**Basic vertical three-phase rack PDU**

**Who and why**
- Data-centre operators need a plain power strip that shares one three-phase feed among the servers of a rack.
- It hangs upright at the rack's rear. Each rack has two, so servers run on while one is changed.
- No metering, switching or breakers. A 16 A breaker upstream protects it.

**Must fit**
- Supply: overhead red IEC 60309 socket, 16 A, 400 V, 3P+N+E, up to 1.7 m from the strip's top.
- Loads: IEC 60320 cords, at least 30 with C14 plugs and 6 with C20 plugs, shared evenly over the phases.
- Rack tray: 2 mm sheet with keyholes every 311.15 mm in one vertical line. Opening 18 mm, slot 10 mm wide, drop 12 mm.
- Rack bonding strap with an M4 eye.

**Targets**
- Volume: 20,000 a year.
- Factory cost: 60 euros at most, with cord and plug.
- Size, without plugged-in cords: 1,700 mm long, 70 mm wide, 60 mm out from the tray.
- Mass: 4 kg at most, with cord and plug.
- One person hangs it or takes it off without tools.

**Loads and duty**
- 16 A a phase, continuously, in still air of -5 to 45 °C. Transport at -25 to 55 °C.
- Plugs held by friction: 10 to 50 N to withdraw a C14, 15 to 60 N a C20.
- 100 N pull on the supply cord; 2 N of hanging cord at every outlet.
- A brief 200 N push with a flat hand on any closed part of the front.

**Safety**
- A 12 mm test finger reaches nothing live.
- At least 3 mm through air between poles and to touchable metal.
- At most 0.1 ohm from the supply plug's earth pin to any earth contact and to the case.

# The design

**Forty-two outlets in one column**

The width limit settles the layout first. A C14 plug's shroud needs a groove 30.6 x 22.6 mm, and I need 15.7 mm from the groove's edge to the outside of the strip for walls, hooks, guides and skin. Two columns would then be 94 mm wide, or 78 mm with the outlets turned lengthwise. The limit is 70, so there is one column, in a body 62 mm wide.

In that column I lay the outlets crosswise, 24 mm apart. Lengthwise they would need 32 mm each, and ten would take about the 340 mm that twelve take crosswise. So each phase gets twelve C13 outlets and two C19, or 36 and 6 in all.

I group the outlets by phase, in three banks. Alternating phases along the strip would need five conductors running its whole length, and contacts that reach different ones. A bank needs only line, neutral and earth, each 415.5 mm long.

The cost aim decides how the outlets are made. Forty-two bought outlets mean 126 tags to wire by hand. I mould the outlets instead, and thread their contacts on common rails. Three C13 outlets make one gang 85 mm long; single mouldings would mean 36 pieces instead of 12, each adding some 13 mm of seam. The C19 outlets are single modules of 42 mm. Both are PC V0, as they hold the live contacts. The blank panels and caps are PC-ABS V0.

**A plastic stack in an aluminium channel**

The housing is a channel, open 44 mm at the front, with a groove behind each lip. The modules' tongues slide in these grooves. Folded steel of 1 mm would weigh about 1.9 kg before any grooves or screw anchorages; the aluminium 6063 extrusion weighs 1.4 kg (about 336 mm² x 1,496 mm x 2.7 g/cm³). With the rest near 2 kg, steel would use up the 4 kg. The extrusion also brings its grooves and four screw ports for nothing. It is sawn, drilled in a jig and powder coated, with the earth points masked.

Plastic grows more than aluminium. The stack is 1,493 mm long, so from 20 to 55 °C it gains 1,493 x 45e-6 x 35 = 2.4 mm on the housing. Screwing down each of the 23 modules would deal with that, but at two screws apiece that is 46 screws. I let the stack float, with 3 mm free above the head panel. Two stainless springs in the top cap press it shut with 40 N, so the seams don't open when the strip lies in a truck. Each module has a lip that laps 5 mm behind the one below, and an apron on the top cap covers the expansion gap.

The bottom cap carries the stack. Springs, the stack's own weight and 42 cords at 2 N come to some 140 N. I take 150 N, or 38 N for each of its four tapping screws.

**Rails and spring contacts**

A stamped bronze strip with its contacts in one piece looks neat, but phosphor bronze conducts only about a seventh as well as copper. I separate the two jobs. The rails are tinned copper wire of 2.5 mm, which needs no die and makes no scrap. At 16 A they carry 16 / 4.9 = 3.3 A/mm². The contacts are tinned phosphor bronze, 0.76 mm thick. At 2.5 million a year they justify progressive dies.

Each contact has two leaves that the plug's 2 mm blade spreads from a throat of 1.3 mm (C19: 1.2 mm). I estimate 10 N a leaf, and 11.5 N on the C19. Six leaves at a friction of 0.3 to 0.45 then hold a C14 plug with 18 to 27 N and a C20 with 21 to 31 N.

The rails lie 7 mm apart, which leaves 4.5 mm between their surfaces. Ribs on the gang's back stand between them. A retainer snaps on behind each outlet module and backs the contacts against the plug's push. Its hooks need no screws, and windows under them let the mould do without slides. Combs on its back hold the feeds of the lower banks, three a side.

Depth then adds up: a 20 mm nose and its floor, rails centred at 26 mm, the retainer to 32 mm, its combs to 40 mm, 3 mm to pass the clinch nuts of the pegs, and the 1.5 mm back. That makes 44.4 mm.

**Where the five cores part**

The supply hangs overhead, so the cord leaves at the top. It is 1.98 m of 5 x 2.5 mm², bought with its plug. An M20 gland grips it, and its locknut sits in a hexagon in the cap, so it can be tightened from outside.

Wiring before the modules slide in would leave slack to fold away unseen. So the top two panels go in last, which leaves a window 84 mm high. Behind it a bought terminal block takes three phases and neutral, with a clamp for each wire. The earth core goes to an M4 stud in the housing under its own nut; three more ring lugs feed the earth rails. The top bank's short earth feed is bowed, because that bank moves against the stud with temperature. An insulating film lines the back here.

**Hanging it up**

Two headed steel pegs, 933.45 mm apart, match three keyhole pitches. Their 17 mm heads pass the 18 mm openings, and their necks, 9.5 mm thick and 3.2 mm long, suit the 10 mm slots in 2 mm sheet. Spacers hold the back 5 mm off the tray, because the bonding screw and its washer stand 3.6 mm proud. That leaves 1.4 mm for the strap's eye; the buyer must still tell me its thickness, and a thicker one needs longer spacers.

**Order of assembly**

1. Press the fasteners into the housing; lay the film; fit pegs and earth screw.
2. Thread and solder fourteen contacts on each rail; crimp on the feeds.
3. Join the modules face down; lay in the rails; snap on the retainers; press the feeds into the combs.
4. Slide this string in from below and fit the bottom cap.
5. Put gland and springs in the top cap and pass the cord through. While the cap waits further up the cord, wire the head through the window and inspect it.
6. Slide in the last two panels; screw on the top cap; tighten the gland.
7. Test continuity, polarity, earth and insulation; apply the labels.

**Against the brief**

- Outlets: met, 36 C13 and 6 C19, equal on each phase.
- Size: met. 1,533 mm with the gland, 62 mm wide, and 52.4 mm from the tray with the raised head panel, its play and that of the pegs.
- Mass: met. The specification states 3.08 kg; I estimate up to 3.4 kg with cord and wires, to be weighed.
- Tool-free hanging: met for the strip alone, which lifts 12 mm and comes off. Missed where a bonding strap is fitted, as its screw needs a screwdriver. An earth joint shouldn't come loose by hand, so the screw stays, and before release the buyer must agree to it as an exception.
- Supply and reach: met, 1.98 m of cord, less about 0.1 m inside the strip, for 1.7 m.
- Continuous load: to be tested. About 10 W over 0.32 m² of surface at 10 W/m²K gives some 3 K.
- Transport: 0.6 mm of the gap remains at 55 °C. At -25 °C the gap grows to 6 mm and the apron still laps by 1 mm. Neither figure counts the length tolerances of 23 modules; these must be added up before release, and the gap and apron lengthened if they fall short. To be tested.
- Withdrawal forces: to be tested. The notch at the C19 leaf's root is the tightest spot, at an estimated 530 MPa against a yield of 550. A blade only 0.05 mm thicker brings 530 x 0.85 / 0.8 = 563 MPa, so the notch must be eased or the throat widened before the dies are ordered.
- Cord pull: missed on the pegs, and to be tested on the cap's screws; with the springs' push it is about 35 N a screw. A 100 N upward pull exceeds the strip's weight and could lift it out of the keyholes and drop it on someone, so before release the strip needs a catch that closes by itself, is released by hand and blocks its lift against the full 100 N. The model doesn't have this catch yet.
- Hanging cords: to be tested, at the 150 N above.
- Push on the front: to be tested. I work out 23 MPa in a blank panel's four ribs, against a yield of about 50 MPa for PC-ABS. That holds for a brief push; a lasting load would make the plastic creep. The head panel has only three ribs and is still to be worked out.
- Test finger: met. The largest openings to live parts are slots of 6.6 x 2.4 mm.
- Clearance: 4.5 mm between rails. I estimate 3.2 mm at the tightest contacts, to be measured. The live metal nearest to the housing is the terminal clamps, about 4.5 mm away. The terminal block's fixing screws, which are joined to the housing, pass 1 mm from the clamps with the block's plastic between, so the path through air round that plastic is to be measured too.
- Earth: cord, longest feed and rail add up to about 22 milliohms; the joints are to be tested.
- Cost: not costed. Moulded gangs, wire rails, snap-on retainers and one floating stack serve it. Before the moulds and dies are ordered, the whole strip, with the catch against lifting, must be priced against the 60 euros.

design.py (build123d, millimetres) builds the pieces and their assembly, and ends with product, the parts list, where each made piece names the folder of its shop programs. Its other words: bodies: what moves as one, the first standing still; joins: how the copies of a body hold; flexible: thin and springy; springs: their two ends; cables: drawn only; order: each copy with the way it comes from, and how far; stands: false if it is held, hung or bolted down; mounted: what a wall, door or bench holds; yearly: how many are made in a year; spec: the ratings, loads, sizes and flows of such a product; tools: tool points with their payload. Part 1 of 2:

FILE: design.py
"""Vertical three-phase rack PDU: 400 V, 16 A, three banks of twelve C13 and two C19 outlets."""
from collections import namedtuple
from math import cos, radians, sin, tan

from build123d import *


LENGTH, WIDTH, DEPTH, CORNER = 1506, 62, 44.4, 3

# Housing
OPENING = 44
SKIN = 1.5
TRACK, TRACK_X = 2.4, 23.8  # groove behind each lip
PORT_X, PORT_D, PORT_BLOCK = 26.7, 2.3, 5.8  # screw ports
PORT_Y = DEPTH / 2 - SKIN - TRACK - PORT_BLOCK / 2
PORTS = [(sx * PORT_X, DEPTH / 2 + sy * PORT_Y) for sx in (-1, 1) for sy in (-1, 1)]
PEG_PITCH = 3 * 311.15  # the rack's keyholes for tool-less mounting are 7 U apart
PEG_Z = [(LENGTH + PEG_PITCH) / 2, (LENGTH - PEG_PITCH) / 2]
BOND_Z = 18  # outside earth screw
STUD_Z, TERMINAL_Z = LENGTH - 73, LENGTH - 50  # earth stud and terminal block, their flush heads under the rating label
NUT_HOLE, STUD_HOLE, STANDOFF_HOLE = 5.4, 4, 4.2  # for M4 clinch nuts and stud and M3 clinch standoffs

# Caps
CAP, CAP_DRAFT = 5, 1
CAP_WALL, CAP_RIM = 3, 2.8
APRON_W, APRON_L = 47, 7  # laps behind the head panel and closes the expansion gap
NUT_FLATS, NUT_TRAP, NUT_TRAP_WALL, NUT_TRAP_H = 26, 26.3, 1.7, 5  # keeps the gland's locknut from turning
CAP_HOLE, CAP_BORE, CAP_SUNK, CAP_BLOCK = 3.4, 6, 2.5, 4.6  # sunk screws
FOOT = 14  # the bottom cap's filler in the housing's opening
FOOT_RIB, FOOT_RIB_PITCH = 7, 15
GLAND_HOLE = 20.2  # for a gland M20 x 1.5

# Modules: x across, y along the strip, z from the face inward
GANG, UNIT, GANGS, UNITS = 85, 42, 4, 2
SEAM, SIDE_PLAY, TRACK_PLAY, END_PLAY = 0.4, 0.4, 0.3, 0.3
EXPANSION = 3  # above the head panel; the plastic stack takes it up at 65 C
FACE, WALL, DRAFT, ROOT_R = SKIN + TRACK_PLAY, 1.8, 0.6, 0.5
TONGUE_X, TONGUE_T, WEB = 27, TRACK - 2 * TRACK_PLAY, 1.8  # tongues in the housing's grooves
LAP = 5  # each module's lip lies behind the face of the one below
KEY_D, KEY_HOLE, KEY_AT, KEY_PITCH = 2.4, 2.8, 2, 28  # two pins of that one stand in the lip
PILLOW_W, PILLOW_L, PILLOW_H = 40, 36, 1.5
PANEL_RIB, PANEL_RIBS = 8, [-13.5, -4.5, 4.5, 13.5]

# Outlets: IEC 60320 C13 and C19, earth uppermost; the grooves take shrouds of 30 x 22 and 34 x 26 down to their floors
NOSE_L, FLOOR, LEAD_IN, CUP_R = 20, 1.6, 0.6, 0.8
BACK = NOSE_L + FLOOR
C13_NOSE, C13_GROOVE, C13_CUTS = (23, 15.8), (30.6, 22.6), (5, 7)
C13_POLES, C13_EARTH, C13_SLOT, C13_PITCH = 14, 4, (2.4, 4.6), 24
C13_ROWS = (-C13_PITCH, 0, C13_PITCH)
C19_NOSE, C19_GROOVE, C19_RADII = (28, 20), (34.6, 26.6), (3, 5)
C19_POLES, C19_EARTH, C19_SLOT = 13, 8, (6.6, 2.4)
RIB, POCKET, C19_POCKETS_W, C19_EARTH_POCKET = 1.2, 5.8, 25, 11  # contact pockets
LEDGE, C13_LEDGE_L, C19_LEDGE_L = 3.5, 5, 3  # from a contact's middle to the rib that it stands on
BARRIER_L, BARRIER_H = 61, 6  # between the rails on a gang's back

# Bus rails of round wire
RAIL_D, RAIL_Y, RAIL_START, EYE = 2.5, 26, 10, 2.6
RAIL_PITCH = C13_POLES / 2
RAIL_X = {"L": RAIL_PITCH, "N": -RAIL_PITCH, "E": 0}

# Spring contacts: a channel whose flanges run on forward as leaves, which the plug's 2 mm blade spreads,
# and rearward as tails, through which the rail is threaded
Spring = namedtuple("Spring", "width throat")
C13_SPRING = Spring(width=4.6, throat=1.3)  # 10 A, 10 N a leaf
C19_SPRING = Spring(width=5, throat=1.2)  # 16 A, 11.5 N a leaf
CONTACT_T, CONTACT_R, CHANNEL_W, CHANNEL_Z = 0.76, 1.52, 5.4, (16.3, 20.3)
RELIEF, RELIEF_R = 0.5, 0.45
FLAT, LEAN, FLARE, TIP = 0.8, 9, 35, 0.9
CLIP_LEAN, CLIP_NECK, CLIP_WRAP, CLIP_TIP = 26, 18, 44, 1.3  # the C13 contact's tails close round the rail
CLIP_END, EYE_END = RAIL_Y + 2.2, RAIL_Y + 3.2  # the tails' ends, which the retainer backs

# Rear retainers
HOOK_W, HOOK_T, HOOK_LEAN, BARB, BARB_L, CATCH_Z = 8, 1.5, 0.15, 0.7, 2.5, 12.5
C13_HOOKS = [y - 2 for y in C13_ROWS[::2]]
C19_HOOKS = [0]
RETAINER_T, HOOK_TAPER, WINDOW, SEAT_PLAY, CATCH_PLAY = 2.6, 4, 3.8, 0.15, 0.25
RETAINER_Z = EYE_END + SEAT_PLAY
RETAINER_BACK = RETAINER_Z + RETAINER_T
SEAT = (BARB_L + 2 * CATCH_PLAY, HOOK_W + 1)
SKIRT_X, BACKING_W = 11.2, 2.4
COMB_X, COMB_Y, COMB_PITCH, COMB_SLOT, COMB_L, COMB_H = 10.6, -13, 4.6, 3.2, 6, 8  # grips three feed wires a side

# Banks, from the top: L1, L2, L3
OUTLETS_L = UNITS * UNIT + GANGS * GANG
BANK_Z = [CAP + FOOT + i * (OUTLETS_L + UNIT) for i in (2, 1, 0)]
C19_AT = [(i + 0.5) * UNIT for i in range(UNITS)]
GANG_AT = [UNITS * UNIT + (i + 0.5) * GANG for i in range(GANGS)]
C13_AT = [z + row for z in GANG_AT for row in C13_ROWS]
PANEL_Z = [z + OUTLETS_L + UNIT / 2 for z in BANK_Z]
NAME_Z, HEAD_Z = PANEL_Z[0] + UNIT, PANEL_Z[0] + 2 * UNIT - EXPANSION / 2

# Two springs in the top cap press the stack shut with 40 N
SPRING_WIRE, SPRING_D, SPRING_COILS, SPRING_FREE = 0.8, 6, 11, 28
SPRING_X, SPRING_Y, SPRING_Z = 16.5, 6.9, HEAD_Z + PANEL_RIBS[2] + RIB / 2
SPRING_L = LENGTH - CAP_WALL - SPRING_Z
SPRING_PIN_D, SPRING_PIN_L = 4, 15

# Peg for the rack's keyholes
PEG_HEAD, PEG_HOLE, PEG_SINK = 17, 4.5, 9
PEG_HEAD_H, PEG_NECK, PEG_NECK_H = 2.4, 9.5, 3.2
PEG_H, PEG_EDGE, PEG_ROOT = PEG_HEAD_H + PEG_NECK_H, 1, 0.4
SPACER_D, SPACER_H = 14, 5  # under the peg; keeps the earth screw off the rack's tray

# Films
LINER_W, LINER_L, LINER_T, LINER_HOLE = 42, 100, 0.4, 10  # behind the terminal block and the feeds
LINER_Z, FILM_R = LENGTH - 80, 3
LABEL_W, LABEL_T, RATING_L, WARNING_L = 40, 0.2, 86, 67
RATING_Z, WARNING_Z = LENGTH - 49, PEG_Z[0] - 55

# Bought parts
TERMINAL_PITCH, TERMINAL_W, TERMINAL_H, TERMINAL_MID, TERMINAL_PORTS = 11, 24, 15, 5, 3.5
TERMINAL_BAR, STANDOFF_L = (6, 18, 4), 8
STANDOFF_X = (-TERMINAL_PITCH, TERMINAL_PITCH)
LINER_HOLES = [(0, STUD_Z - LINER_Z), *[(x, TERMINAL_Z - LINER_Z) for x in STANDOFF_X]]
SPLICE_D, SPLICE_L, BARREL_D, BARREL_L, BARREL_STOP = 6.5, 26, 5, 15, 1
SPLICE_AT = GANG_AT[-1] + (BARRIER_L + SPLICE_L) / 2 + 1  # it begins under the top retainer
RAIL_L = SPLICE_AT - BARREL_STOP / 2 - RAIL_START
WASHER_T, LUG_T, LUG_TUBE, LUG_REACH, NUT_H = 0.5, 1.6, 4.2, 14, 3.2
GLAND_THREAD = 14
CORD_D, WIRE_D = 12.5, 3.4  # five cores of 2.5 mm2
CORD_LOOP = LENGTH + 140
PLUG_AT, PLUG_L, PLUG_NUT = (-130, DEPTH / 2, 1096), 142, 115
SHROUD_D, SHROUD_L, PIN_CIRCLE, PIN_D, EARTH_PIN_D = 56, 37, 26.5, 5, 7  # IEC 60309, 16 A, 3P+N+E

UP = (Align.CENTER, Align.CENTER, Align.MIN)
DOWN = (Align.CENTER, Align.CENTER, Align.MAX)
ONWARD = (Align.CENTER, Align.MIN)


def flipped(z):
    """A plane at height z that looks along -z and keeps y."""
    return Plane((0, 0, z), x_dir=(-1, 0, 0), z_dir=(0, 0, -1))


def edges_at(shape, z):
    return shape.edges().filter_by(lambda edge: abs((edge @ 0).Z - z) + abs((edge @ 1).Z - z) < 0.001)


def rearward(x, y, z):
    """A place whose z points to the strip's back and whose y points up."""
    return Location(Plane((x, y, z), x_dir=(-1, 0, 0), z_dir=(0, 1, 0)))


def forward(x, y, z):
    """A place whose z points to the strip's front and whose y points up."""
    return Location(Plane((x, y, z), x_dir=(1, 0, 0), z_dir=(0, -1, 0)))


# ---- Housing and caps

def housing_section():
    with BuildSketch() as section:
        with Locations((0, DEPTH / 2)):
            RectangleRounded(WIDTH, DEPTH, CORNER)
            RectangleRounded(WIDTH - 2 * SKIN, DEPTH - 2 * SKIN, 0.8, mode=Mode.SUBTRACT)
        Rectangle(OPENING, 4 * SKIN, mode=Mode.SUBTRACT)
        block_w = WIDTH / 2 - SKIN / 2 - TRACK_X
        with Locations((0, DEPTH / 2)):
            with GridLocations(2 * TRACK_X + block_w, 2 * PORT_Y, 2, 2):
                Rectangle(block_w, PORT_BLOCK)
        with Locations(*PORTS):
            Circle(PORT_D / 2, mode=Mode.SUBTRACT)
        for x, y in PORTS:  # each port opens over 60 degrees toward the middle
            with Locations(Location((x, y), 180 if x > 0 else 0)):
                Polygon((0, 0), (4, -2.3), (4, 2.3), align=None, mode=Mode.SUBTRACT)
        fillet([v for v in section.vertices() if abs(v.X) < TRACK_X + 0.1], 0.4)
    return section.sketch


def make_housing():
    with BuildPart() as housing:
        with BuildSketch(Plane.XY.offset(CAP)):
            add(housing_section())
        extrude(amount=LENGTH - 2 * CAP)
        with Locations(*[rearward(0, DEPTH, z) for z in (*PEG_Z, BOND_Z)]):
            Hole(NUT_HOLE / 2, 2 * SKIN)
        with Locations(rearward(0, DEPTH, STUD_Z)):
            Hole(STUD_HOLE / 2, 2 * SKIN)
        with Locations(*[rearward(x, DEPTH, TERMINAL_Z) for x in STANDOFF_X]):
            Hole(STANDOFF_HOLE / 2, 2 * SKIN)
    return housing.part


def cap_shell():
    with BuildPart() as cap:
        with BuildSketch():
            with Locations((0, DEPTH / 2)):
                RectangleRounded(WIDTH, DEPTH, CORNER)
        extrude(amount=CAP, taper=CAP_DRAFT)
        fillet(cap.faces().sort_by(Axis.Z)[-1].edges(), 1)
        with BuildSketch() as hollow:
            with Locations((0, DEPTH / 2)):
                Rectangle(2 * (PORT_X - CAP_BLOCK), DEPTH - 2 * CAP_RIM)
                Rectangle(WIDTH - 2 * CAP_RIM, 2 * (PORT_Y - CAP_BLOCK))
            fillet(hollow.vertices(), 2)
        extrude(amount=CAP - CAP_WALL, taper=CAP_DRAFT, mode=Mode.SUBTRACT)
        fillet(edges_at(cap, CAP - CAP_WALL), 0.8)
        with Locations(*[(x, y, CAP) for x, y in PORTS]):
            CounterBoreHole(CAP_HOLE / 2, CAP_BORE / 2, CAP_SUNK)
    return cap.part


def make_top_cap():
    inside = flipped(CAP - CAP_WALL)
    with BuildPart() as cap:
        add(cap_shell())
        with Locations((0, DEPTH / 2, CAP)):
            Hole(GLAND_HOLE / 2)
        with BuildSketch(inside):  # aprons, which also stiffen the cap
            with Locations((0, DEPTH / 2)), GridLocations(0, DEPTH - 2 * FACE - TONGUE_T, 1, 2):
                Rectangle(APRON_W, TONGUE_T)
        extrude(amount=APRON_L + CAP - CAP_WALL, taper=DRAFT)
        chamfer(edges_at(cap, -APRON_L), ROOT_R)
        for flats, taper, mode in ((NUT_TRAP + 2 * NUT_TRAP_WALL, DRAFT, Mode.ADD), (NUT_TRAP, -DRAFT, Mode.SUBTRACT)):
            with BuildSketch(inside), Locations((0, DEPTH / 2)):
                RegularPolygon(flats / 2, 6, major_radius=False)
            extrude(amount=NUT_TRAP_H, taper=taper, mode=mode)
        with BuildSketch(inside):
            with Locations((0, SPRING_Y)), GridLocations(2 * SPRING_X, 0, 2, 1):
                Circle(SPRING_PIN_D / 2)
        extrude(amount=SPRING_PIN_L, taper=CAP_DRAFT)
    return cap.part


def make_bottom_cap():
    with BuildPart() as cap:
        add(cap_shell())
        with BuildSketch(flipped(0)):
            with Locations((0, FACE / 2)):
                Rectangle(OPENING - 2 * SIDE_PLAY, FACE)
        extrude(amount=FOOT, taper=DRAFT)
        with BuildSketch(flipped(CAP - CAP_WALL)):  # ribs behind the filler, up to the lowest outlet's lip
            with Locations((0, (FACE + FOOT_RIB) / 2)), GridLocations(FOOT_RIB_PITCH, 0, 3, 1):
                Rectangle(RIB, FOOT_RIB)
        extrude(amount=FOOT + CAP - CAP_WALL - LAP - END_PLAY, taper=DRAFT)
    return cap.part


def make_stack_spring():
    with BuildPart() as spring:
        Cylinder(SPRING_D / 2, SPRING_L, align=UP)
        Hole(SPRING_D / 2 - SPRING_WIRE)
    return spring.part


# ---- Modules that slide into the housing

def keys(y):
    return [(side * KEY_PITCH / 2, y - KEY_AT) for side in (-1, 1)]


def face_plate(length, lapped=LAP):
    """The face, and behind it two tongues and a lip, shifted down so that each seam is lapped from side to side."""
    half, end = OPENING / 2 - SIDE_PLAY, length / 2
    with BuildPart() as plate:
        Box(2 * half, length, FACE, align=UP)
        chamfer(edges_at(plate, 0), SEAM)
        with BuildSketch(Plane.XY.offset(FACE)):
            with Locations((0, -end - LAP)):
                Rectangle(2 * TONGUE_X, length + LAP - lapped - END_PLAY, align=ONWARD)
            with Locations((0, WEB - end)):
                Rectangle(2 * (half - WEB), length, align=ONWARD, mode=Mode.SUBTRACT)
            with Locations(*keys(-end)):
                Circle(KEY_HOLE / 2, mode=Mode.SUBTRACT)
        extrude(amount=TONGUE_T)
        chamfer([e for e in plate.edges().filter_by(Axis.X) if max(abs(v.X) for v in e.vertices()) > half + WEB], LEAD_IN)
    return plate.part


def keyed_plate(length):
    with BuildPart() as plate:
        add(face_plate(length))
        with BuildSketch(Plane.XY.offset(FACE)), Locations(*keys(length / 2)):
            Circle(KEY_D / 2)
        extrude(amount=TONGUE_T, taper=CAP_DRAFT)
    return plate.part


def panel_ribs(places):
    with BuildPart() as ribs:  # from tongue to tongue behind a blank panel
        with BuildSketch(Plane.XY.offset(FACE - PILLOW_H)):
            with Locations(*[(0, y) for y in places]):
                Rectangle(OPENING - 2 * SIDE_PLAY - WEB, RIB)
        extrude(amount=PILLOW_H + PANEL_RIB, taper=DRAFT)
    return ribs.part


def make_bank_panel():
    with BuildPart() as panel:
        add(keyed_plate(UNIT))
        add(panel_ribs(PANEL_RIBS))
    return panel.part


def make_name_panel():
    with BuildPart() as panel:
        add(make_bank_panel())
        with BuildSketch(Plane.XY.offset(FACE)):  # the lip's holes are open, so it slides on after wiring
            with Locations(*keys(-UNIT / 2)):
                Rectangle(KEY_HOLE, LAP, align=(Align.CENTER, Align.MAX))
        extrude(amount=TONGUE_T, mode=Mode.SUBTRACT)
    return panel.part


def make_head_panel():
    with BuildPart() as panel:
        add(face_plate(UNIT - EXPANSION, lapped=APRON_L))
        for z, inset, mode in ((0, 0, Mode.ADD), (FACE, 2, Mode.SUBTRACT)):  # raised field, hollow behind
            with BuildSketch(flipped(z)):
                RectangleRounded(PILLOW_W - inset, PILLOW_L - inset, 6)
            extrude(amount=PILLOW_H, taper=60, mode=mode)
        fillet(panel.faces().sort_by(Axis.Z)[0].edges(), 3)
        add(panel_ribs(PANEL_RIBS[:3]))  # the springs bear on the top rib; the cap's apron backs the upper edge
        with BuildSketch(Plane.XY.offset(FACE - PILLOW_H)):  # a brace under each spring
            with Locations((0, PANEL_RIBS[0])), GridLocations(2 * SPRING_X, 0, 2, 1):
                Rectangle(RIB, PANEL_RIBS[2] - PANEL_RIBS[0], align=ONWARD)
        extrude(amount=PILLOW_H + PANEL_RIB, taper=DRAFT)
    return panel.part


def c13_outline(size, cut):
    with BuildSketch() as outline:
        Rectangle(*size)
        chamfer(outline.vertices().group_by(Axis.Y)[-1], cut)
        fillet(outline.vertices(), 2.5)
    return outline.sketch


def pins(poles, earth):
    """Line, neutral and earth about an outlet's middle."""
    return [(-poles / 2, -earth / 2), (poles / 2, -earth / 2), (0, earth / 2)]


def contact_seats(earth, turns):
    """Places of the line, neutral and earth contacts in an outlet, each turned so that its channel's web lies toward +y."""
    return [Location((x, y), turn) for (x, y), turn in zip(pins(2 * RAIL_PITCH, earth), turns)]


C13_CONTACTS = contact_seats(C13_EARTH, (0, 0, 180))
C19_CONTACTS = contact_seats(C19_EARTH, (90, -90, 90))


def outlet_module(pitch, rows, nose, groove, pockets, ribs, slot, slots_at, seats):
    """A face plate with a cup, a nose, contact pockets and blade slots at each row."""
    places = [(0, y) for y in rows]
    with BuildPart() as module:
        add(keyed_plate(pitch))
        with BuildSketch():  # the cups run together, with a round between them
            with Locations(*places):
                add(offset(groove, WALL + CUP_R, mode=Mode.PRIVATE))
            offset(amount=-CUP_R)
        extrude(amount=BACK, taper=DRAFT)
        with BuildSketch(), Locations(*places):
            add(groove)
        extrude(amount=NOSE_L, taper=DRAFT, mode=Mode.SUBTRACT)
        with BuildSketch(flipped(NOSE_L)), Locations(*places):
            add(nose)
        extrude(amount=NOSE_L, taper=DRAFT)
        fillet(edges_at(module, NOSE_L), ROOT_R)
        for outline, floor in ((pockets - ribs, FACE), (pockets, CHANNEL_Z[0])):
            with BuildSketch(Plane.XY.offset(BACK)), Locations(*places):
                add(outline)
            extrude(amount=floor - BACK, taper=DRAFT, mode=Mode.SUBTRACT)
        with Locations(*places), Locations(*slots_at):
            Box(*slot, FACE, align=UP, mode=Mode.SUBTRACT)
        with BuildSketch(), Locations(*places), Locations(*slots_at):
            Rectangle(slot[0] + 2 * LEAD_IN, slot[1] + 2 * LEAD_IN)
        extrude(amount=LEAD_IN, taper=45, mode=Mode.SUBTRACT)
        with Locations(*seats):
            Box(*SEAT, WALL, align=UP, mode=Mode.SUBTRACT)
    return module.part


def ledges(contacts, length):
    """A rib in each pocket, whose end takes the plug's pull on the contact."""
    with BuildSketch() as ribs, Locations(*contacts), Locations((0, LEDGE)):
        Rectangle(RIB, length, align=ONWARD)
    return ribs.sketch


def hook_seats(groove_size, hooks):
    """Places of the seats in the cups' sides; z points out of the wall."""
    x, z = groove_size[0] / 2 + WALL - BARB - SEAT_PLAY, CATCH_Z - BARB_L / 2
    return [Location((side * x, y, z), (0, side * 90, 0)) for side in (-1, 1) for y in hooks]


def make_c13_gang():
    nose, groove = c13_outline(C13_NOSE, C13_CUTS[0]), c13_outline(C13_GROOVE, C13_CUTS[1])
    with BuildSketch() as pockets:
        add(nose)
        offset(amount=-(C13_NOSE[0] - C13_POLES - POCKET) / 2)
        with GridLocations(RAIL_PITCH, 0, 2, 1):
            Rectangle(RIB, C13_NOSE[1], mode=Mode.SUBTRACT)
        fillet([v for v in pockets.vertices() if abs(v.X) < RAIL_PITCH / 2 + RIB], 0.8)
    with BuildPart() as gang:
        add(outlet_module(GANG, C13_ROWS, nose, groove, pockets.sketch, ledges(C13_CONTACTS, C13_LEDGE_L),
                          C13_SLOT, pins(C13_POLES, C13_EARTH), hook_seats(C13_GROOVE, C13_HOOKS)))
        with BuildSketch(Plane.XY.offset(BACK)):  # the pockets' walls rise past the rails
            with GridLocations(RAIL_PITCH, 0, 2, 1):
                Rectangle(RIB, BARRIER_L)
        extrude(amount=BARRIER_H, taper=DRAFT)
    return gang.part


def make_c19_outlet():
    with BuildSketch() as nose:
        RectangleRounded(*C19_NOSE, C19_RADII[0])
    with BuildSketch() as groove:
        RectangleRounded(*C19_GROOVE, C19_RADII[1])
    with BuildSketch() as pockets:
        Rectangle(C19_POCKETS_W, C19_EARTH + POCKET)
        Rectangle(C19_NOSE[0], C19_EARTH - POCKET, mode=Mode.SUBTRACT)
        with Locations(*pins(C19_EARTH_POCKET + RIB, -C19_EARTH)):
            Rectangle(RIB, POCKET + RIB, mode=Mode.SUBTRACT)
        fillet(pockets.vertices(), 0.8)
    return outlet_module(UNIT, [0], nose.sketch, groove.sketch, pockets.sketch, ledges(C19_CONTACTS, C19_LEDGE_L),
                         C19_SLOT, pins(C19_POLES, C19_EARTH), hook_seats(C19_GROOVE, C19_HOOKS))


def at_hooks(hooks, *profile):
    """This profile at each hook, on both sides, widening toward the retainer's plate."""
    with BuildPart() as one:
        with BuildSketch(Plane.XZ):
            Polygon(*profile, align=None)
        extrude(amount=HOOK_W, both=True)
        with BuildSketch(flipped(RETAINER_BACK)):
            Rectangle(WIDTH, HOOK_W + 2 * (RETAINER_BACK - CATCH_Z) * tan(radians(HOOK_TAPER)))
        extrude(amount=RETAINER_BACK, taper=HOOK_TAPER, mode=Mode.INTERSECT)
    with BuildPart() as every, Locations(*[(0, y) for y in hooks]), PolarLocations(0, 2):
        add(one.part)
    return every.part


def hook_windows(groove_size, hooks):
    """The tapered room behind each barb, down through the retainer's plate."""
    x = groove_size[0] / 2 + WALL
    return at_hooks(hooks, (x - BARB, CATCH_Z), (x, CATCH_Z), (x + HOOK_LEAN, RETAINER_BACK), (x + HOOK_LEAN - WINDOW, RETAINER_BACK))

def retainer(pitch, groove_size, hooks, walls):
    x, tip = groove_size[0] / 2 + WALL, CATCH_Z - BARB_L
    arms = at_hooks(hooks, (x, RETAINER_Z), (x, CATCH_Z), (x - BARB, CATCH_Z), (x - BARB, CATCH_Z - 0.5), (x + 0.3, tip),
                    (x + HOOK_T - HOOK_LEAN, tip), (x + HOOK_T + HOOK_LEAN, RETAINER_Z))  # with a square catch and a lead-in
    with BuildPart() as plate:
        add(arms)
        with BuildSketch(Plane.XY.offset(RETAINER_Z)):
            RectangleRounded(2 * (x + HOOK_T + HOOK_LEAN), pitch - 2 * END_PLAY, 2)
        extrude(amount=RETAINER_T)
        with BuildSketch(flipped(RETAINER_Z)):  # walls beside and between the rails, on which it stands
            with Locations(*[(side * wall, 0) for wall in walls for side in (-1, 1)]):
                Rectangle(RIB, pitch - 2 * END_PLAY)
        extrude(amount=RETAINER_Z - BACK, taper=DRAFT)
        fillet([e for e in edges_at(plate, RETAINER_Z).filter_by(Axis.Y) if abs(e.center().X) < SKIRT_X + RIB], ROOT_R)
        with BuildSketch(Plane.XY.offset(RETAINER_BACK)):  # combs; the housing's back shuts their slots
            with Locations((-COMB_X, COMB_Y), (COMB_X, COMB_Y)), GridLocations(COMB_PITCH, 0, 4, 1):
                Rectangle(COMB_PITCH - COMB_SLOT, COMB_L)
        extrude(amount=COMB_H, taper=DRAFT)
        add(hook_windows(groove_size, hooks), mode=Mode.SUBTRACT)
    return plate.part


def make_c13_retainer():
    with BuildPart() as plate:
        add(retainer(GANG, C13_GROOVE, C13_HOOKS, [SKIRT_X]))
        with BuildSketch(flipped(RETAINER_Z)):  # ribs behind the contacts' tails take the plug's push
            with GridLocations(RAIL_PITCH, 0, 3, 1):
                Rectangle(BACKING_W, BARRIER_L)
        extrude(amount=EYE_END - CLIP_END, taper=DRAFT)
    return plate.part


def make_c19_retainer():
    return retainer(UNIT, C19_GROOVE, C19_HOOKS, [RAIL_PITCH / 2, SKIRT_X])


# ---- Conductors

BENDS = 2 * CONTACT_R + CONTACT_T  # the radii of two opposite bends together


def slope(lean, gap):
    """The straight between two bends that lead from the channel's flange, at this lean, to a gap."""
    return ((CHANNEL_W - gap) / 2 - CONTACT_T - BENDS * (1 - cos(radians(lean)))) / sin(radians(lean))


def leaf_steps(spring):
    """Straights, and the bend after each (inward is positive), from the channel to a leaf's tip."""
    return [(FLAT, LEAN), (slope(LEAN, spring.throat), -LEAN - FLARE), (TIP, 0)]


def clip_steps():
    """The same for a tail that necks in before the rail and closes behind it."""
    lean, neck = radians(CLIP_LEAN), radians(CLIP_NECK)
    inward = slope(CLIP_LEAN, EYE - 2 * (BENDS * (1 - cos(neck)) + FLAT * sin(neck)))
    run = BENDS * (sin(lean) + sin(neck)) + inward * cos(lean) + FLAT * cos(neck)
    return [(RAIL_Y - CHANNEL_Z[1] - run, CLIP_LEAN), (inward, -CLIP_LEAN - CLIP_NECK), (FLAT, CLIP_WRAP), (CLIP_TIP, 0)]


EYE_STEPS = [(EYE_END - CHANNEL_Z[1], 0)]


def contact(spring, tail_steps):
    x, edge, root = (CHANNEL_W - CONTACT_T) / 2, spring.width / 2, CONTACT_R + CONTACT_T
    with BuildPart() as clip:
        for z, way, steps in ((CHANNEL_Z[0], -1, leaf_steps(spring)), (CHANNEL_Z[1], 1, tail_steps)):
            with BuildSketch(Plane.XZ):
                with BuildLine():
                    line = Line((x, z - way), (x, z))
                    for straight, bend in steps:
                        line = PolarLine(line @ 1, straight, direction=line % 1)
                        if bend:
                            line = JernArc(line @ 1, line % 1, BENDS / 2, way * bend)
                trace(line_width=CONTACT_T)
            extrude(amount=edge, both=True)
        mirror(about=Plane.YZ)
        with BuildSketch(Plane.XY.offset(CHANNEL_Z[0])) as channel, Locations((0, -edge)):
            Rectangle(CHANNEL_W, spring.width + RELIEF + root, align=ONWARD)
            Rectangle(CHANNEL_W - 2 * CONTACT_T, spring.width + RELIEF + CONTACT_R, align=ONWARD, mode=Mode.SUBTRACT)
            fillet(channel.vertices().group_by(Axis.Y)[-1], root)
            fillet(channel.vertices().group_by(Axis.Y)[-2], CONTACT_R)
        extrude(amount=CHANNEL_Z[1] - CHANNEL_Z[0])
        fillet([e for z in CHANNEL_Z for e in edges_at(clip, z).filter_by(Axis.X) if abs(e.center().Y - edge) < 0.001], RELIEF_R)
    return clip.part


def make_c13_contact():
    return contact(C13_SPRING, clip_steps())


def make_c19_contact():
    with BuildPart() as clip:
        add(contact(C19_SPRING, EYE_STEPS))
        with Locations(Location((0, 0, RAIL_Y), (0, 90, 0))):
            Hole(EYE / 2)
    return clip.part


def make_rail():
    with BuildPart() as rail:
        Cylinder(RAIL_D / 2, RAIL_L, align=UP)
    return rail.part


def contact_places(heights, seats):
    """Bank by bank and rail by rail, a contact at each outlet's height."""
    return [rearward(0, 0, bank + z) * seat for bank in BANK_Z for seat in seats for z in heights]


# ---- Peg and films

def make_peg():
    with BuildPart() as peg:
        with BuildSketch(Plane.XZ) as profile:
            Polygon((0, 0), (PEG_NECK / 2, 0), (PEG_NECK / 2, PEG_NECK_H), (PEG_HEAD / 2, PEG_NECK_H),
                    (PEG_HEAD / 2, PEG_H), (0, PEG_H), align=None)
            fillet(profile.vertices().group_by(Axis.X)[-1], PEG_EDGE)
            fillet(profile.vertices().group_by(Axis.X)[1], PEG_ROOT)
        revolve(axis=Axis.Z)
        with Locations((0, 0, PEG_H)):
            CounterSinkHole(PEG_HOLE / 2, PEG_SINK / 2, counter_sink_angle=90)
    return peg.part


def film(length, width, thickness, holes=()):
    with BuildPart() as sheet:
        with BuildSketch():
            RectangleRounded(width, length, FILM_R)
            for at in holes:
                with Locations(at):
                    Circle(LINER_HOLE / 2, mode=Mode.SUBTRACT)
        extrude(amount=thickness)
    return sheet.part


def make_liner():
    return film(LINER_L, LINER_W, LINER_T, LINER_HOLES)


def make_rating_label():
    return film(RATING_L, LABEL_W, LABEL_T)


def make_warning_label():
    return film(WARNING_L, LABEL_W, LABEL_T)


# ---- Bought parts

def turned(*profile):
    """A body of revolution from (radius, z) points."""
    with BuildPart() as body:
        with BuildSketch(Plane.XZ):
            Polygon(*profile, align=None)
        revolve(axis=Axis.Z)
    return body.part


def hexagon(flats, z, height, bore):
    with BuildPart() as nut:
        with BuildSketch(Plane.XY.offset(z)):
            RegularPolygon(flats / 2, 6, major_radius=False)
            Circle(bore / 2, mode=Mode.SUBTRACT)
        extrude(amount=height)
    return nut.part


def pan_screw(d, length, head, height, point):
    with BuildPart() as screw:
        Cylinder(head / 2, height, align=UP)
        fillet(screw.edges().sort_by(Axis.Z)[-1], height / 2)
        with Locations((0, 0, height)), PolarLocations(0, 2, angular_range=180):
            Box(0.55 * head, 0.13 * head, 0.6 * height, align=DOWN, mode=Mode.SUBTRACT)
        add(turned((0, -length), (d / 2 - point / 2, -length), (d / 2, point - length), (d / 2, 0), (0, 0)))
    return screw.part


def make_cap_screw():
    return pan_screw(2.9, 13, 5.5, 2.4, 2.3)


def make_strip_screw():
    return pan_screw(3, 20, 5.6, 2.4, 0.4)


def make_earth_screw():
    return pan_screw(4, 8, 8, 3.1, 0.5)


def make_peg_screw():
    with BuildPart() as screw:
        add(turned((0, -16), (2, -16), (2, -2.48), (4.48, 0), (0, 0)))
        with BuildSketch():
            RegularPolygon(1.25, 6, major_radius=False)
        extrude(amount=-1.5, mode=Mode.SUBTRACT)
    return screw.part


def make_peg_spacer():
    return turned((2.15, 0), (SPACER_D / 2, 0), (SPACER_D / 2, SPACER_H), (2.15, SPACER_H))


def make_standoff():
    return turned((1.5, 0), (STANDOFF_HOLE / 2, 0), (STANDOFF_HOLE / 2, STANDOFF_L), (1.5, STANDOFF_L))


def make_clinch_nut():
    return turned((2, -0.9), (2.7, -0.9), (2.7, 0), (3.95, 0), (3.95, 2), (2, 2))


def make_earth_stud():
    return turned((0, 0), (2, 0), (2, 17.5), (1.55, 18), (0, 18))


def make_earth_nut():
    return hexagon(7, 0, NUT_H, 4)


def make_toothed_washer():
    with BuildPart() as washer:
        with BuildSketch():
            Circle(4)
            Circle(2.15, mode=Mode.SUBTRACT)
            with PolarLocations(4, 8):
                Rectangle(1.8, 1, mode=Mode.SUBTRACT)
        extrude(amount=WASHER_T)
    return washer.part


def make_ring_lug():
    with BuildPart() as lug:
        with BuildSketch():
            Circle(4)
            Rectangle(LUG_REACH / 2 + 1, LUG_TUBE - 1, align=(Align.MIN, Align.CENTER))
            Circle(2.15, mode=Mode.SUBTRACT)
        extrude(amount=LUG_T)
        with Locations(Location((LUG_REACH, 0, LUG_TUBE / 2), (0, 90, 0))):
            Cylinder(LUG_TUBE / 2, LUG_REACH / 2, align=DOWN)
            Hole(1.3, LUG_REACH / 2 - 1)
    return lug.part


def make_gland_body():
    with BuildPart() as body:
        add(turned((6.9, -GLAND_THREAD), (9.3, -GLAND_THREAD), (10, 0.7 - GLAND_THREAD), (10, 0), (12.5, 0), (12.5, 1), (10.6, 1),
                   (10.6, 18), (CORD_D / 2, 18), (CORD_D / 2, 6.5), (6.9, 6.5)))
        add(hexagon(25, 1, 5.5, 20))
    return body.part


def make_gland_dome_nut():
    with BuildPart() as nut:
        with Locations((0, 0, 17)):
            Cylinder(12, 10, align=UP)
        fillet(nut.edges().sort_by(Axis.Z)[-1], 4.5)
        add(hexagon(25, 8, 9, 21.2))
        Cylinder(10.6, 18, align=UP, mode=Mode.SUBTRACT)
        Hole(CORD_D / 2 + 0.2)
    return nut.part


def make_gland_locknut():
    return hexagon(NUT_FLATS, -CAP_WALL - 6, 6, 20)


def make_splice_barrel():
    r, end, stop = BARREL_D / 2, BARREL_L / 2, BARREL_STOP / 2
    return turned((0, -stop), (RAIL_D / 2, -stop), (RAIL_D / 2, -end), (r, -end), (r, end), (1.1, end), (1.1, stop), (0, stop))


def make_splice_sleeve():
    with BuildPart() as sleeve:
        Cylinder(SPLICE_D / 2, SPLICE_L)
        Hole(WIRE_D / 2)
        Cylinder(BARREL_D / 2, BARREL_L, mode=Mode.SUBTRACT)
    return sleeve.part


def make_terminal_housing():
    with BuildPart() as strip:
        Box(4 * TERMINAL_PITCH - 1, TERMINAL_W, TERMINAL_H, align=UP)
        with Locations((0, 0, TERMINAL_H)), GridLocations(TERMINAL_PITCH, TERMINAL_W - 10, 4, 2), GridLocations(TERMINAL_PORTS, 0, 2, 1):
            Box(2.8, 5, 1.5, align=UP)  # push buttons
        with Locations(*[(x, 0) for x in STANDOFF_X]):
            Hole(1.6)
        with Locations((0, 0, TERMINAL_MID)), GridLocations(TERMINAL_PITCH, 0, 4, 1):
            Box(*TERMINAL_BAR, mode=Mode.SUBTRACT)
        with BuildSketch(Plane.XZ), Locations((0, TERMINAL_MID)), GridLocations(TERMINAL_PITCH, 0, 4, 1):
            SlotCenterToCenter(TERMINAL_PORTS, WIRE_D + 0.2)
        extrude(amount=TERMINAL_W / 2, both=True, mode=Mode.SUBTRACT)
    return strip.part


def make_terminal_clamps():
    with BuildPart() as clamps:
        with Locations((0, 0, TERMINAL_MID)), GridLocations(TERMINAL_PITCH, 0, 4, 1):
            Box(*TERMINAL_BAR)
            with GridLocations(TERMINAL_PORTS, 0, 2, 1):
                Cylinder(1.05, TERMINAL_W, rotation=(90, 0, 0), mode=Mode.SUBTRACT)
    return clamps.part


def make_plug_body():
    r = SHROUD_D / 2
    with BuildPart() as body:
        with BuildSketch(Plane.XZ):  # shroud, flange, barrel grip and rim
            with BuildLine():
                Polyline((25, 42), (33, 41), (33, SHROUD_L + 1), (r, SHROUD_L), (r, 1), (r - 1, 0), (r - 2.5, 0),
                         (r - 2.5, SHROUD_L), (0, SHROUD_L), (0, 108), (23, 108), (23, 104), (21, 101))
                ThreePointArc((21, 101), (25.5, 66), (25, 42))
            make_face()
        revolve(axis=Axis.Z)
        with BuildSketch(Plane.XZ):  # key beside the earth pin; lug for the socket's lid
            Polygon((1 - r, 4), (1 - r, 13), (-r - 4, 12), (-r - 4, 6), align=None)
            Polygon((22, 70), (29, 74), (39, 86), (38, 88), (22, 85), align=None)
        extrude(amount=3, both=True)
    return body.part


def make_plug_nut():
    with BuildPart() as nut:
        add(turned((CORD_D / 2, 108), (20, 108), (20, PLUG_NUT), (24, PLUG_NUT), (24, PLUG_NUT + 4), (21, PLUG_NUT + 7),
                   (20, PLUG_L - 6), (16, PLUG_L), (CORD_D / 2, PLUG_L)))
        with Locations((0, 0, PLUG_NUT + 7)), PolarLocations(23, 8):
            Cylinder(4, PLUG_L - PLUG_NUT, align=UP, mode=Mode.SUBTRACT)  # finger flutes
    return nut.part


def make_plug_pins():
    with BuildPart() as plug_pins:
        with Locations((0, 0, SHROUD_L)):
            with PolarLocations(PIN_CIRCLE / 2, 4, start_angle=252, angular_range=288):
                Cylinder(PIN_D / 2, SHROUD_L - 4, align=DOWN)
            with Locations((-PIN_CIRCLE / 2, 0)):
                Cylinder(EARTH_PIN_D / 2, SHROUD_L - 1, align=DOWN)
        fillet([e for e in plug_pins.edges().filter_by(GeomType.CIRCLE) if e.center().Z < SHROUD_L / 2], 2)
    return plug_pins.part


# The stack on the earth stud: the cord's lug under its own nut, then one lug for each bank
STACK_Y = DEPTH - SKIN - WASHER_T
LUGS = [(STACK_Y, 90)] + [(STACK_Y - NUT_H - i * LUG_T, angle) for i, angle in ((3, 270), (2, 315), (1, 225))]
LUG_PLACES = [forward(0, y, STUD_Z) * Rot(0, 0, angle) for y, angle in LUGS]
NUT_Y = [STACK_Y - LUG_T, STACK_Y - NUT_H - 4 * LUG_T - WASHER_T]

if __name__ == "__main__":
    gang, c19, gang_retainer, c19_retainer = make_c13_gang(), make_c19_outlet(), make_c13_retainer(), make_c19_retainer()
    c13_contact, c19_contact, rail = make_c13_contact(), make_c19_contact(), make_rail()
    peg, peg_spacer, peg_screw, clinch_nut = make_peg(), make_peg_spacer(), make_peg_screw(), make_clinch_nut()
    cap_screw, strip_screw, standoff, spring = make_cap_screw(), make_strip_screw(), make_standoff(), make_stack_spring()
    barrel, sleeve = make_splice_barrel(), make_splice_sleeve()
    splices = [Location((x, RAIL_Y, bank + SPLICE_AT)) for bank in BANK_Z for x in RAIL_X.values()]
    washer, lug, nut, bank_panel = make_toothed_washer(), make_ring_lug(), make_earth_nut(), make_bank_panel()
    top, bottom = Location((0, 0, LENGTH - CAP)), Location(flipped(CAP))
    gland, terminal = Location((0, DEPTH / 2, LENGTH)), forward(0, DEPTH - STANDOFF_L, TERMINAL_Z)
    assembly = Compound(children=[
        Location() * make_housing(),  # Housing-1
        top * make_top_cap(),  # Top cap-1
        bottom * make_bottom_cap(),  # Bottom cap-1
        *[end * Pos(x, y, CAP - CAP_SUNK) * cap_screw for end in (bottom, top) for x, y in PORTS],  # Cap screw
        *[Location((x, SPRING_Y, SPRING_Z)) * spring for x in (-SPRING_X, SPRING_X)],  # Stack spring
        rearward(0, 0, HEAD_Z) * make_head_panel(),  # Head panel-1
        rearward(0, 0, NAME_Z) * make_name_panel(),  # Name panel-1
        *[rearward(0, 0, z) * bank_panel for z in PANEL_Z],  # Bank panel
        *[rearward(0, 0, bank + z) * gang for bank in BANK_Z for z in GANG_AT],  # C13 gang
        *[rearward(0, 0, bank + z) * c19 for bank in BANK_Z for z in C19_AT],  # C19 outlet
        *[rearward(0, 0, bank + z) * gang_retainer for bank in BANK_Z for z in GANG_AT],  # C13 retainer
        *[rearward(0, 0, bank + z) * c19_retainer for bank in BANK_Z for z in C19_AT],  # C19 retainer
        *[Location((RAIL_X["L"], RAIL_Y, bank + RAIL_START)) * rail for bank in BANK_Z],  # Line rail
        *[Location((RAIL_X["N"], RAIL_Y, bank + RAIL_START)) * rail for bank in BANK_Z],  # Neutral rail
        *[Location((RAIL_X["E"], RAIL_Y, bank + RAIL_START)) * rail for bank in BANK_Z],  # Earth rail
        *[place * c13_contact for place in contact_places(C13_AT, C13_CONTACTS)],  # C13 contact
        *[place * c19_contact for place in contact_places(C19_AT, C19_CONTACTS)],  # C19 contact
        *[place * barrel for place in splices],  # Splice barrel
        *[place * sleeve for place in splices],  # Splice sleeve
        forward(0, DEPTH - SKIN, LINER_Z) * make_liner(),  # Liner-1
        rearward(0, DEPTH, RATING_Z) * make_rating_label(),  # Rating label-1
        rearward(0, DEPTH, WARNING_Z) * make_warning_label(),  # Warning label-1
        *[forward(0, DEPTH - SKIN, z) * clinch_nut for z in (*PEG_Z, BOND_Z)],  # Clinch nut
        *[rearward(0, DEPTH, z) * peg_spacer for z in PEG_Z],  # Peg spacer
        *[rearward(0, DEPTH + SPACER_H, z) * peg for z in PEG_Z],  # Peg
        *[rearward(0, DEPTH + SPACER_H + PEG_H, z) * peg_screw for z in PEG_Z],  # Peg screw
        rearward(0, DEPTH, BOND_Z) * washer,  # Toothed washer-1
        rearward(0, DEPTH + WASHER_T, BOND_Z) * make_earth_screw(),  # Earth screw-1
        forward(0, DEPTH, STUD_Z) * make_earth_stud(),  # Earth stud-1
        forward(0, DEPTH - SKIN, STUD_Z) * washer,  # Toothed washer-2
        forward(0, NUT_Y[1] + WASHER_T, STUD_Z) * washer,  # Toothed washer-3
        *[place * lug for place in LUG_PLACES],  # Earth lug
        *[forward(0, y, STUD_Z) * nut for y in NUT_Y],  # Earth nut
        *[forward(x, DEPTH, TERMINAL_Z) * standoff for x in STANDOFF_X],  # Standoff
        terminal * make_terminal_housing(),  # Terminal strip housing-1
        terminal * make_terminal_clamps(),  # Terminal strip clamps-1
        *[terminal * Pos(x, 0, TERMINAL_H) * strip_screw for x in STANDOFF_X],  # Strip screw
        gland * make_gland_body(),  # Cable gland body-1
        gland * make_gland_dome_nut(),  # Cable gland dome nut-1
        gland * make_gland_locknut(),  # Cable gland locknut-1
        Location(PLUG_AT) * make_plug_body(),  # Plug body-1
        Location(PLUG_AT) * make_plug_nut(),  # Plug nut-1
        Location(PLUG_AT) * make_plug_pins(),  # Plug pins-1
    ])


# ---- Wiring

RISE, FALL, FRONT, REAR = [0, 0, 1], [0, 0, -1], [0, -1, 0], [0, 1, 0]
CORD_END = (0, DEPTH / 2, LENGTH - GLAND_THREAD - 1)
POLE_X = {colour: (i - 1.5) * TERMINAL_PITCH for i, colour in enumerate(("blue", "brown", "black", "grey"))}  # N, L1, L2, L3
POLE_Y = DEPTH - STANDOFF_L - TERMINAL_MID
LANE_Y, OVER_Y, UNDER_Y = RETAINER_BACK + WIRE_D / 2, 16, 39.5  # in the combs; before and behind the block
BOW_Y = 36  # slack in the top bank's earth feed
LANES = dict(zip(("N3", "N2", "E3", "E2", "L2", "L3"), [side * COMB_X + i * COMB_PITCH for side in (-1, 1) for i in (-1, 0, 1)]))


def wire(colour, *points, d=WIRE_D):
    return {"d": d, "finish": f"{colour} plastic", "through": [["frame", list(at), list(way)] for at, way in points]}


def clamp(colour, end, side):
    """The way into a pole's upper (+1) or lower (-1) clamp on the left (-1) or right (+1); each takes one wire."""
    x = POLE_X[colour] + side * TERMINAL_PORTS / 2
    return [((x, POLE_Y, TERMINAL_Z + end * out), (0, 0, -end)) for out in (TERMINAL_W / 2 + 1, 3)]


def lug_end(i):
    """The way into a lug's barrel."""
    return (LUG_PLACES[i] * Pos(LUG_REACH, 0, LUG_TUBE / 2)).position, -LUG_PLACES[i].x_axis.direction


def feed(colour, name, *head):
    """A wire from its rail's splice, up through the combs of the banks above, to the head."""
    x, bank = RAIL_X[name[0]], BANK_Z[int(name[1]) - 1]
    way = [(x, RAIL_Y, bank + SPLICE_AT + out) for out in (BARREL_STOP, SPLICE_L / 2)]
    if name in LANES:
        way += [(LANES[name], LANE_Y, z) for z in (bank + OUTLETS_L + UNIT, BANK_Z[0] + OUTLETS_L)]
    return wire(colour, *[(at, RISE) for at in way], *head)

def wiring():
    # Earth wires are green and yellow
    (x, y, z), loop = PLUG_AT, CORD_LOOP
    cord = wire("black", (CORD_END, RISE), ((0, y, loop), RISE), ((x / 2, y, loop - x / 2), [-1, 0, 0]),
                ((x, y, loop), FALL), ((x, y, z + PLUG_L), FALL), ((x, y, z + SHROUD_L + CORD_D), FALL), d=CORD_D)
    cores = [wire(colour, (CORD_END, FALL), *clamp(colour, 1, 1 if pole < 0 else -1)) for colour, pole in POLE_X.items()]
    earth_core = wire("green", (CORD_END, FALL), ((5, UNDER_Y, TERMINAL_Z + 22), [1, 0, 0]), ((16, UNDER_Y, TERMINAL_Z + 17), FALL),
                      ((6, UNDER_Y, TERMINAL_Z + 11), [-1, 0, 0]), lug_end(0))  # the longest, with a loop of slack
    return [cord, *cores, earth_core,
            feed("brown", "L1", ((0, OVER_Y, STUD_Z - 18), [-0.5, 0, 1]), ((-7, 22, STUD_Z - 3), RISE), *clamp("brown", -1, -1)),
            feed("blue", "N1", ((-18, OVER_Y, STUD_Z), RISE), ((-18, OVER_Y, TERMINAL_Z + 14), RISE),
                 ((-18, 24, TERMINAL_Z + 21), REAR), *clamp("blue", 1, -1)),
            feed("black", "L2", ((11, 26, STUD_Z - 12), RISE), *clamp("black", -1, 1)),
            feed("blue", "N2", ((-14, 27, STUD_Z - 14), RISE), *clamp("blue", -1, 1)),
            feed("grey", "L3", *clamp("grey", -1, 1)), feed("blue", "N3", *clamp("blue", -1, -1)),
            feed("green", "E1", ((0, BOW_Y, STUD_Z - 25), RISE), lug_end(1)),  # bowed, as the bank moves with heat and cold
            feed("green", "E2", lug_end(2)), feed("green", "E3", lug_end(3))]


# ---- Joins and order of assembly

def names(piece, count, group=0):
    return [f"{piece}-{group * count + i + 1}" for i in range(count)]


def put(copies, way, travel):
    return {"put": copies, "from": way, "travel": travel}


RAILS = ("Line rail", "Neutral rail", "Earth rail")


def contacts_on(bank, pole):
    return names("C13 contact", len(C13_AT), 3 * bank + pole) + names("C19 contact", UNITS, 3 * bank + pole)


def splice(bank, pole):
    return [f"Splice {part}-{3 * bank + pole + 1}" for part in ("barrel", "sleeve")]


def modules(b):
    return names("C19 outlet", UNITS, b) + names("C13 gang", GANGS, b) + [f"Bank panel-{b + 1}"]


def string_steps():
    """Contacts are threaded on the rails and soldered. The modules are keyed together face down, and take rails, retainers and feeds."""
    rails = [{"group": f"{name}-{b + 1}", "steps": [{"put": [f"{name}-{b + 1}"]}, put(contacts_on(b, p), FALL, RAIL_L), put(splice(b, p), RISE, 20)]}
             for b in range(3) for p, name in enumerate(RAILS)]
    first, *others = modules(2) + modules(1) + modules(0)
    steps = [{"put": [first]}, *[put([copy], REAR, 35) for copy in others], *[put(["@" + rail["group"]], REAR, 30) for rail in rails],
             put(names("C13 retainer", 3 * GANGS) + names("C19 retainer", 3 * UNITS), REAR, 25)]
    return [*rails, {"group": "string", "steps": steps}]


PLASTIC = {"material": "PC-ABS V0", "finish": "#33353b plastic"}
OUTLET = {**PLASTIC, "material": "PC V0"}
GLAND = {"bought": "black nylon cable gland M20 x 1.5, long thread, with locknut, clamps cord of 7 to 13 mm, EN 62444 anchorage type B",
         "material": "pa6", "finish": "black plastic"}  # its rubber seal is drawn as part of the body
TERMINAL = {"bought": "chassis terminal block, 4 poles, four push-button spring clamps a pole, 2.5 mm2, 450 V, 24 A, UL 94 V0"}
SPLICE = {"bought": "insulated step-down crimp splice, 4-6 mm2 solid to 1.5-2.5 mm2 stranded, with insulation grip, 600 V, UL 94 V0"}
PLUG = {"bought": "mains plug IEC 60309 16 A 400 V 3P+N+E 6h IP44, on 1.98 m cord 5 x 2.5 mm2"}

product = {
    "name": "Vertical three-phase rack PDU",
    "yearly": 20000,
    "pieces": {
        "Housing": {"folder": "housing", "material": "aluminium 6063-T6", "finish": "#36383f paint"},
        "Top cap": {"folder": "top_cap", **PLASTIC},
        "Bottom cap": {"folder": "bottom_cap", **PLASTIC},
        "Head panel": {"folder": "head_panel", **PLASTIC},
        "Name panel": {"folder": "name_panel", **PLASTIC},
        "Bank panel": {"folder": "bank_panel", **PLASTIC, "finish": "#4a4c54 plastic"},
        "C13 gang": {"folder": "c13_gang", **OUTLET},
        "C19 outlet": {"folder": "c19_outlet", **OUTLET},
        "C13 retainer": {"folder": "c13_retainer", **OUTLET},
        "C19 retainer": {"folder": "c19_retainer", **OUTLET},
        **{name: {"folder": "rail", "material": "copper", "finish": "tin"} for name in RAILS},
        "Stack spring": {"folder": "stack_spring", "material": "stainless steel 304", "finish": "stainless steel"},
        "C13 contact": {"folder": "c13_contact", "material": "phosphor bronze", "finish": "tin", "flexible": True},
        "C19 contact": {"folder": "c19_contact", "material": "phosphor bronze", "finish": "tin", "flexible": True},
        "Peg": {"folder": "peg", "material": "cold-heading steel C10C", "finish": "blackened steel"},  # zinc, black passivated
        "Liner": {"folder": "liner", "material": "PC V0", "finish": "black plastic"},
        "Rating label": {"folder": "rating_label", "material": "PET", "finish": "#c8cacc plastic"},
        "Warning label": {"folder": "warning_label", "material": "PET", "finish": "#c8cacc plastic"},
        "Cap screw": {"bought": "TAPPING 2.9x13", "finish": "blackened steel"},
        "Strip screw": {"bought": "ISO7045 M3x20"},
        "Standoff": {"bought": "STANDOFF M3x8"},
        "Peg spacer": {"bought": "aluminium round spacer M4 x 5, plain, outside 14", "material": "aluminium", "finish": "black anodised", "grams": 1.9},
        "Peg screw": {"bought": "ISO10642 M4x16", "finish": "zinc steel"},  # with a nylon locking patch
        "Earth screw": {"bought": "ISO7045 M4x8"},
        "Clinch nut": {"bought": "CLINCH M4"},
        "Earth stud": {"bought": "STUD M4x18"},
        "Earth nut": {"bought": "ISO4032 M4"},
        "Toothed washer": {"bought": "toothed lock washer DIN 6797 A 4.3", "material": "spring steel", "finish": "zinc steel", "grams": 0.1},
        "Earth lug": {"bought": "bare ring terminal 2.5 mm2, M4", "material": "copper, tinned", "finish": "tin", "grams": 1.2},
        "Splice barrel": {**SPLICE, "material": "copper, tinned", "finish": "tin", "grams": 2},
        "Splice sleeve": {**SPLICE, "material": "PA6 V0", "finish": "yellow plastic", "grams": 0.5},
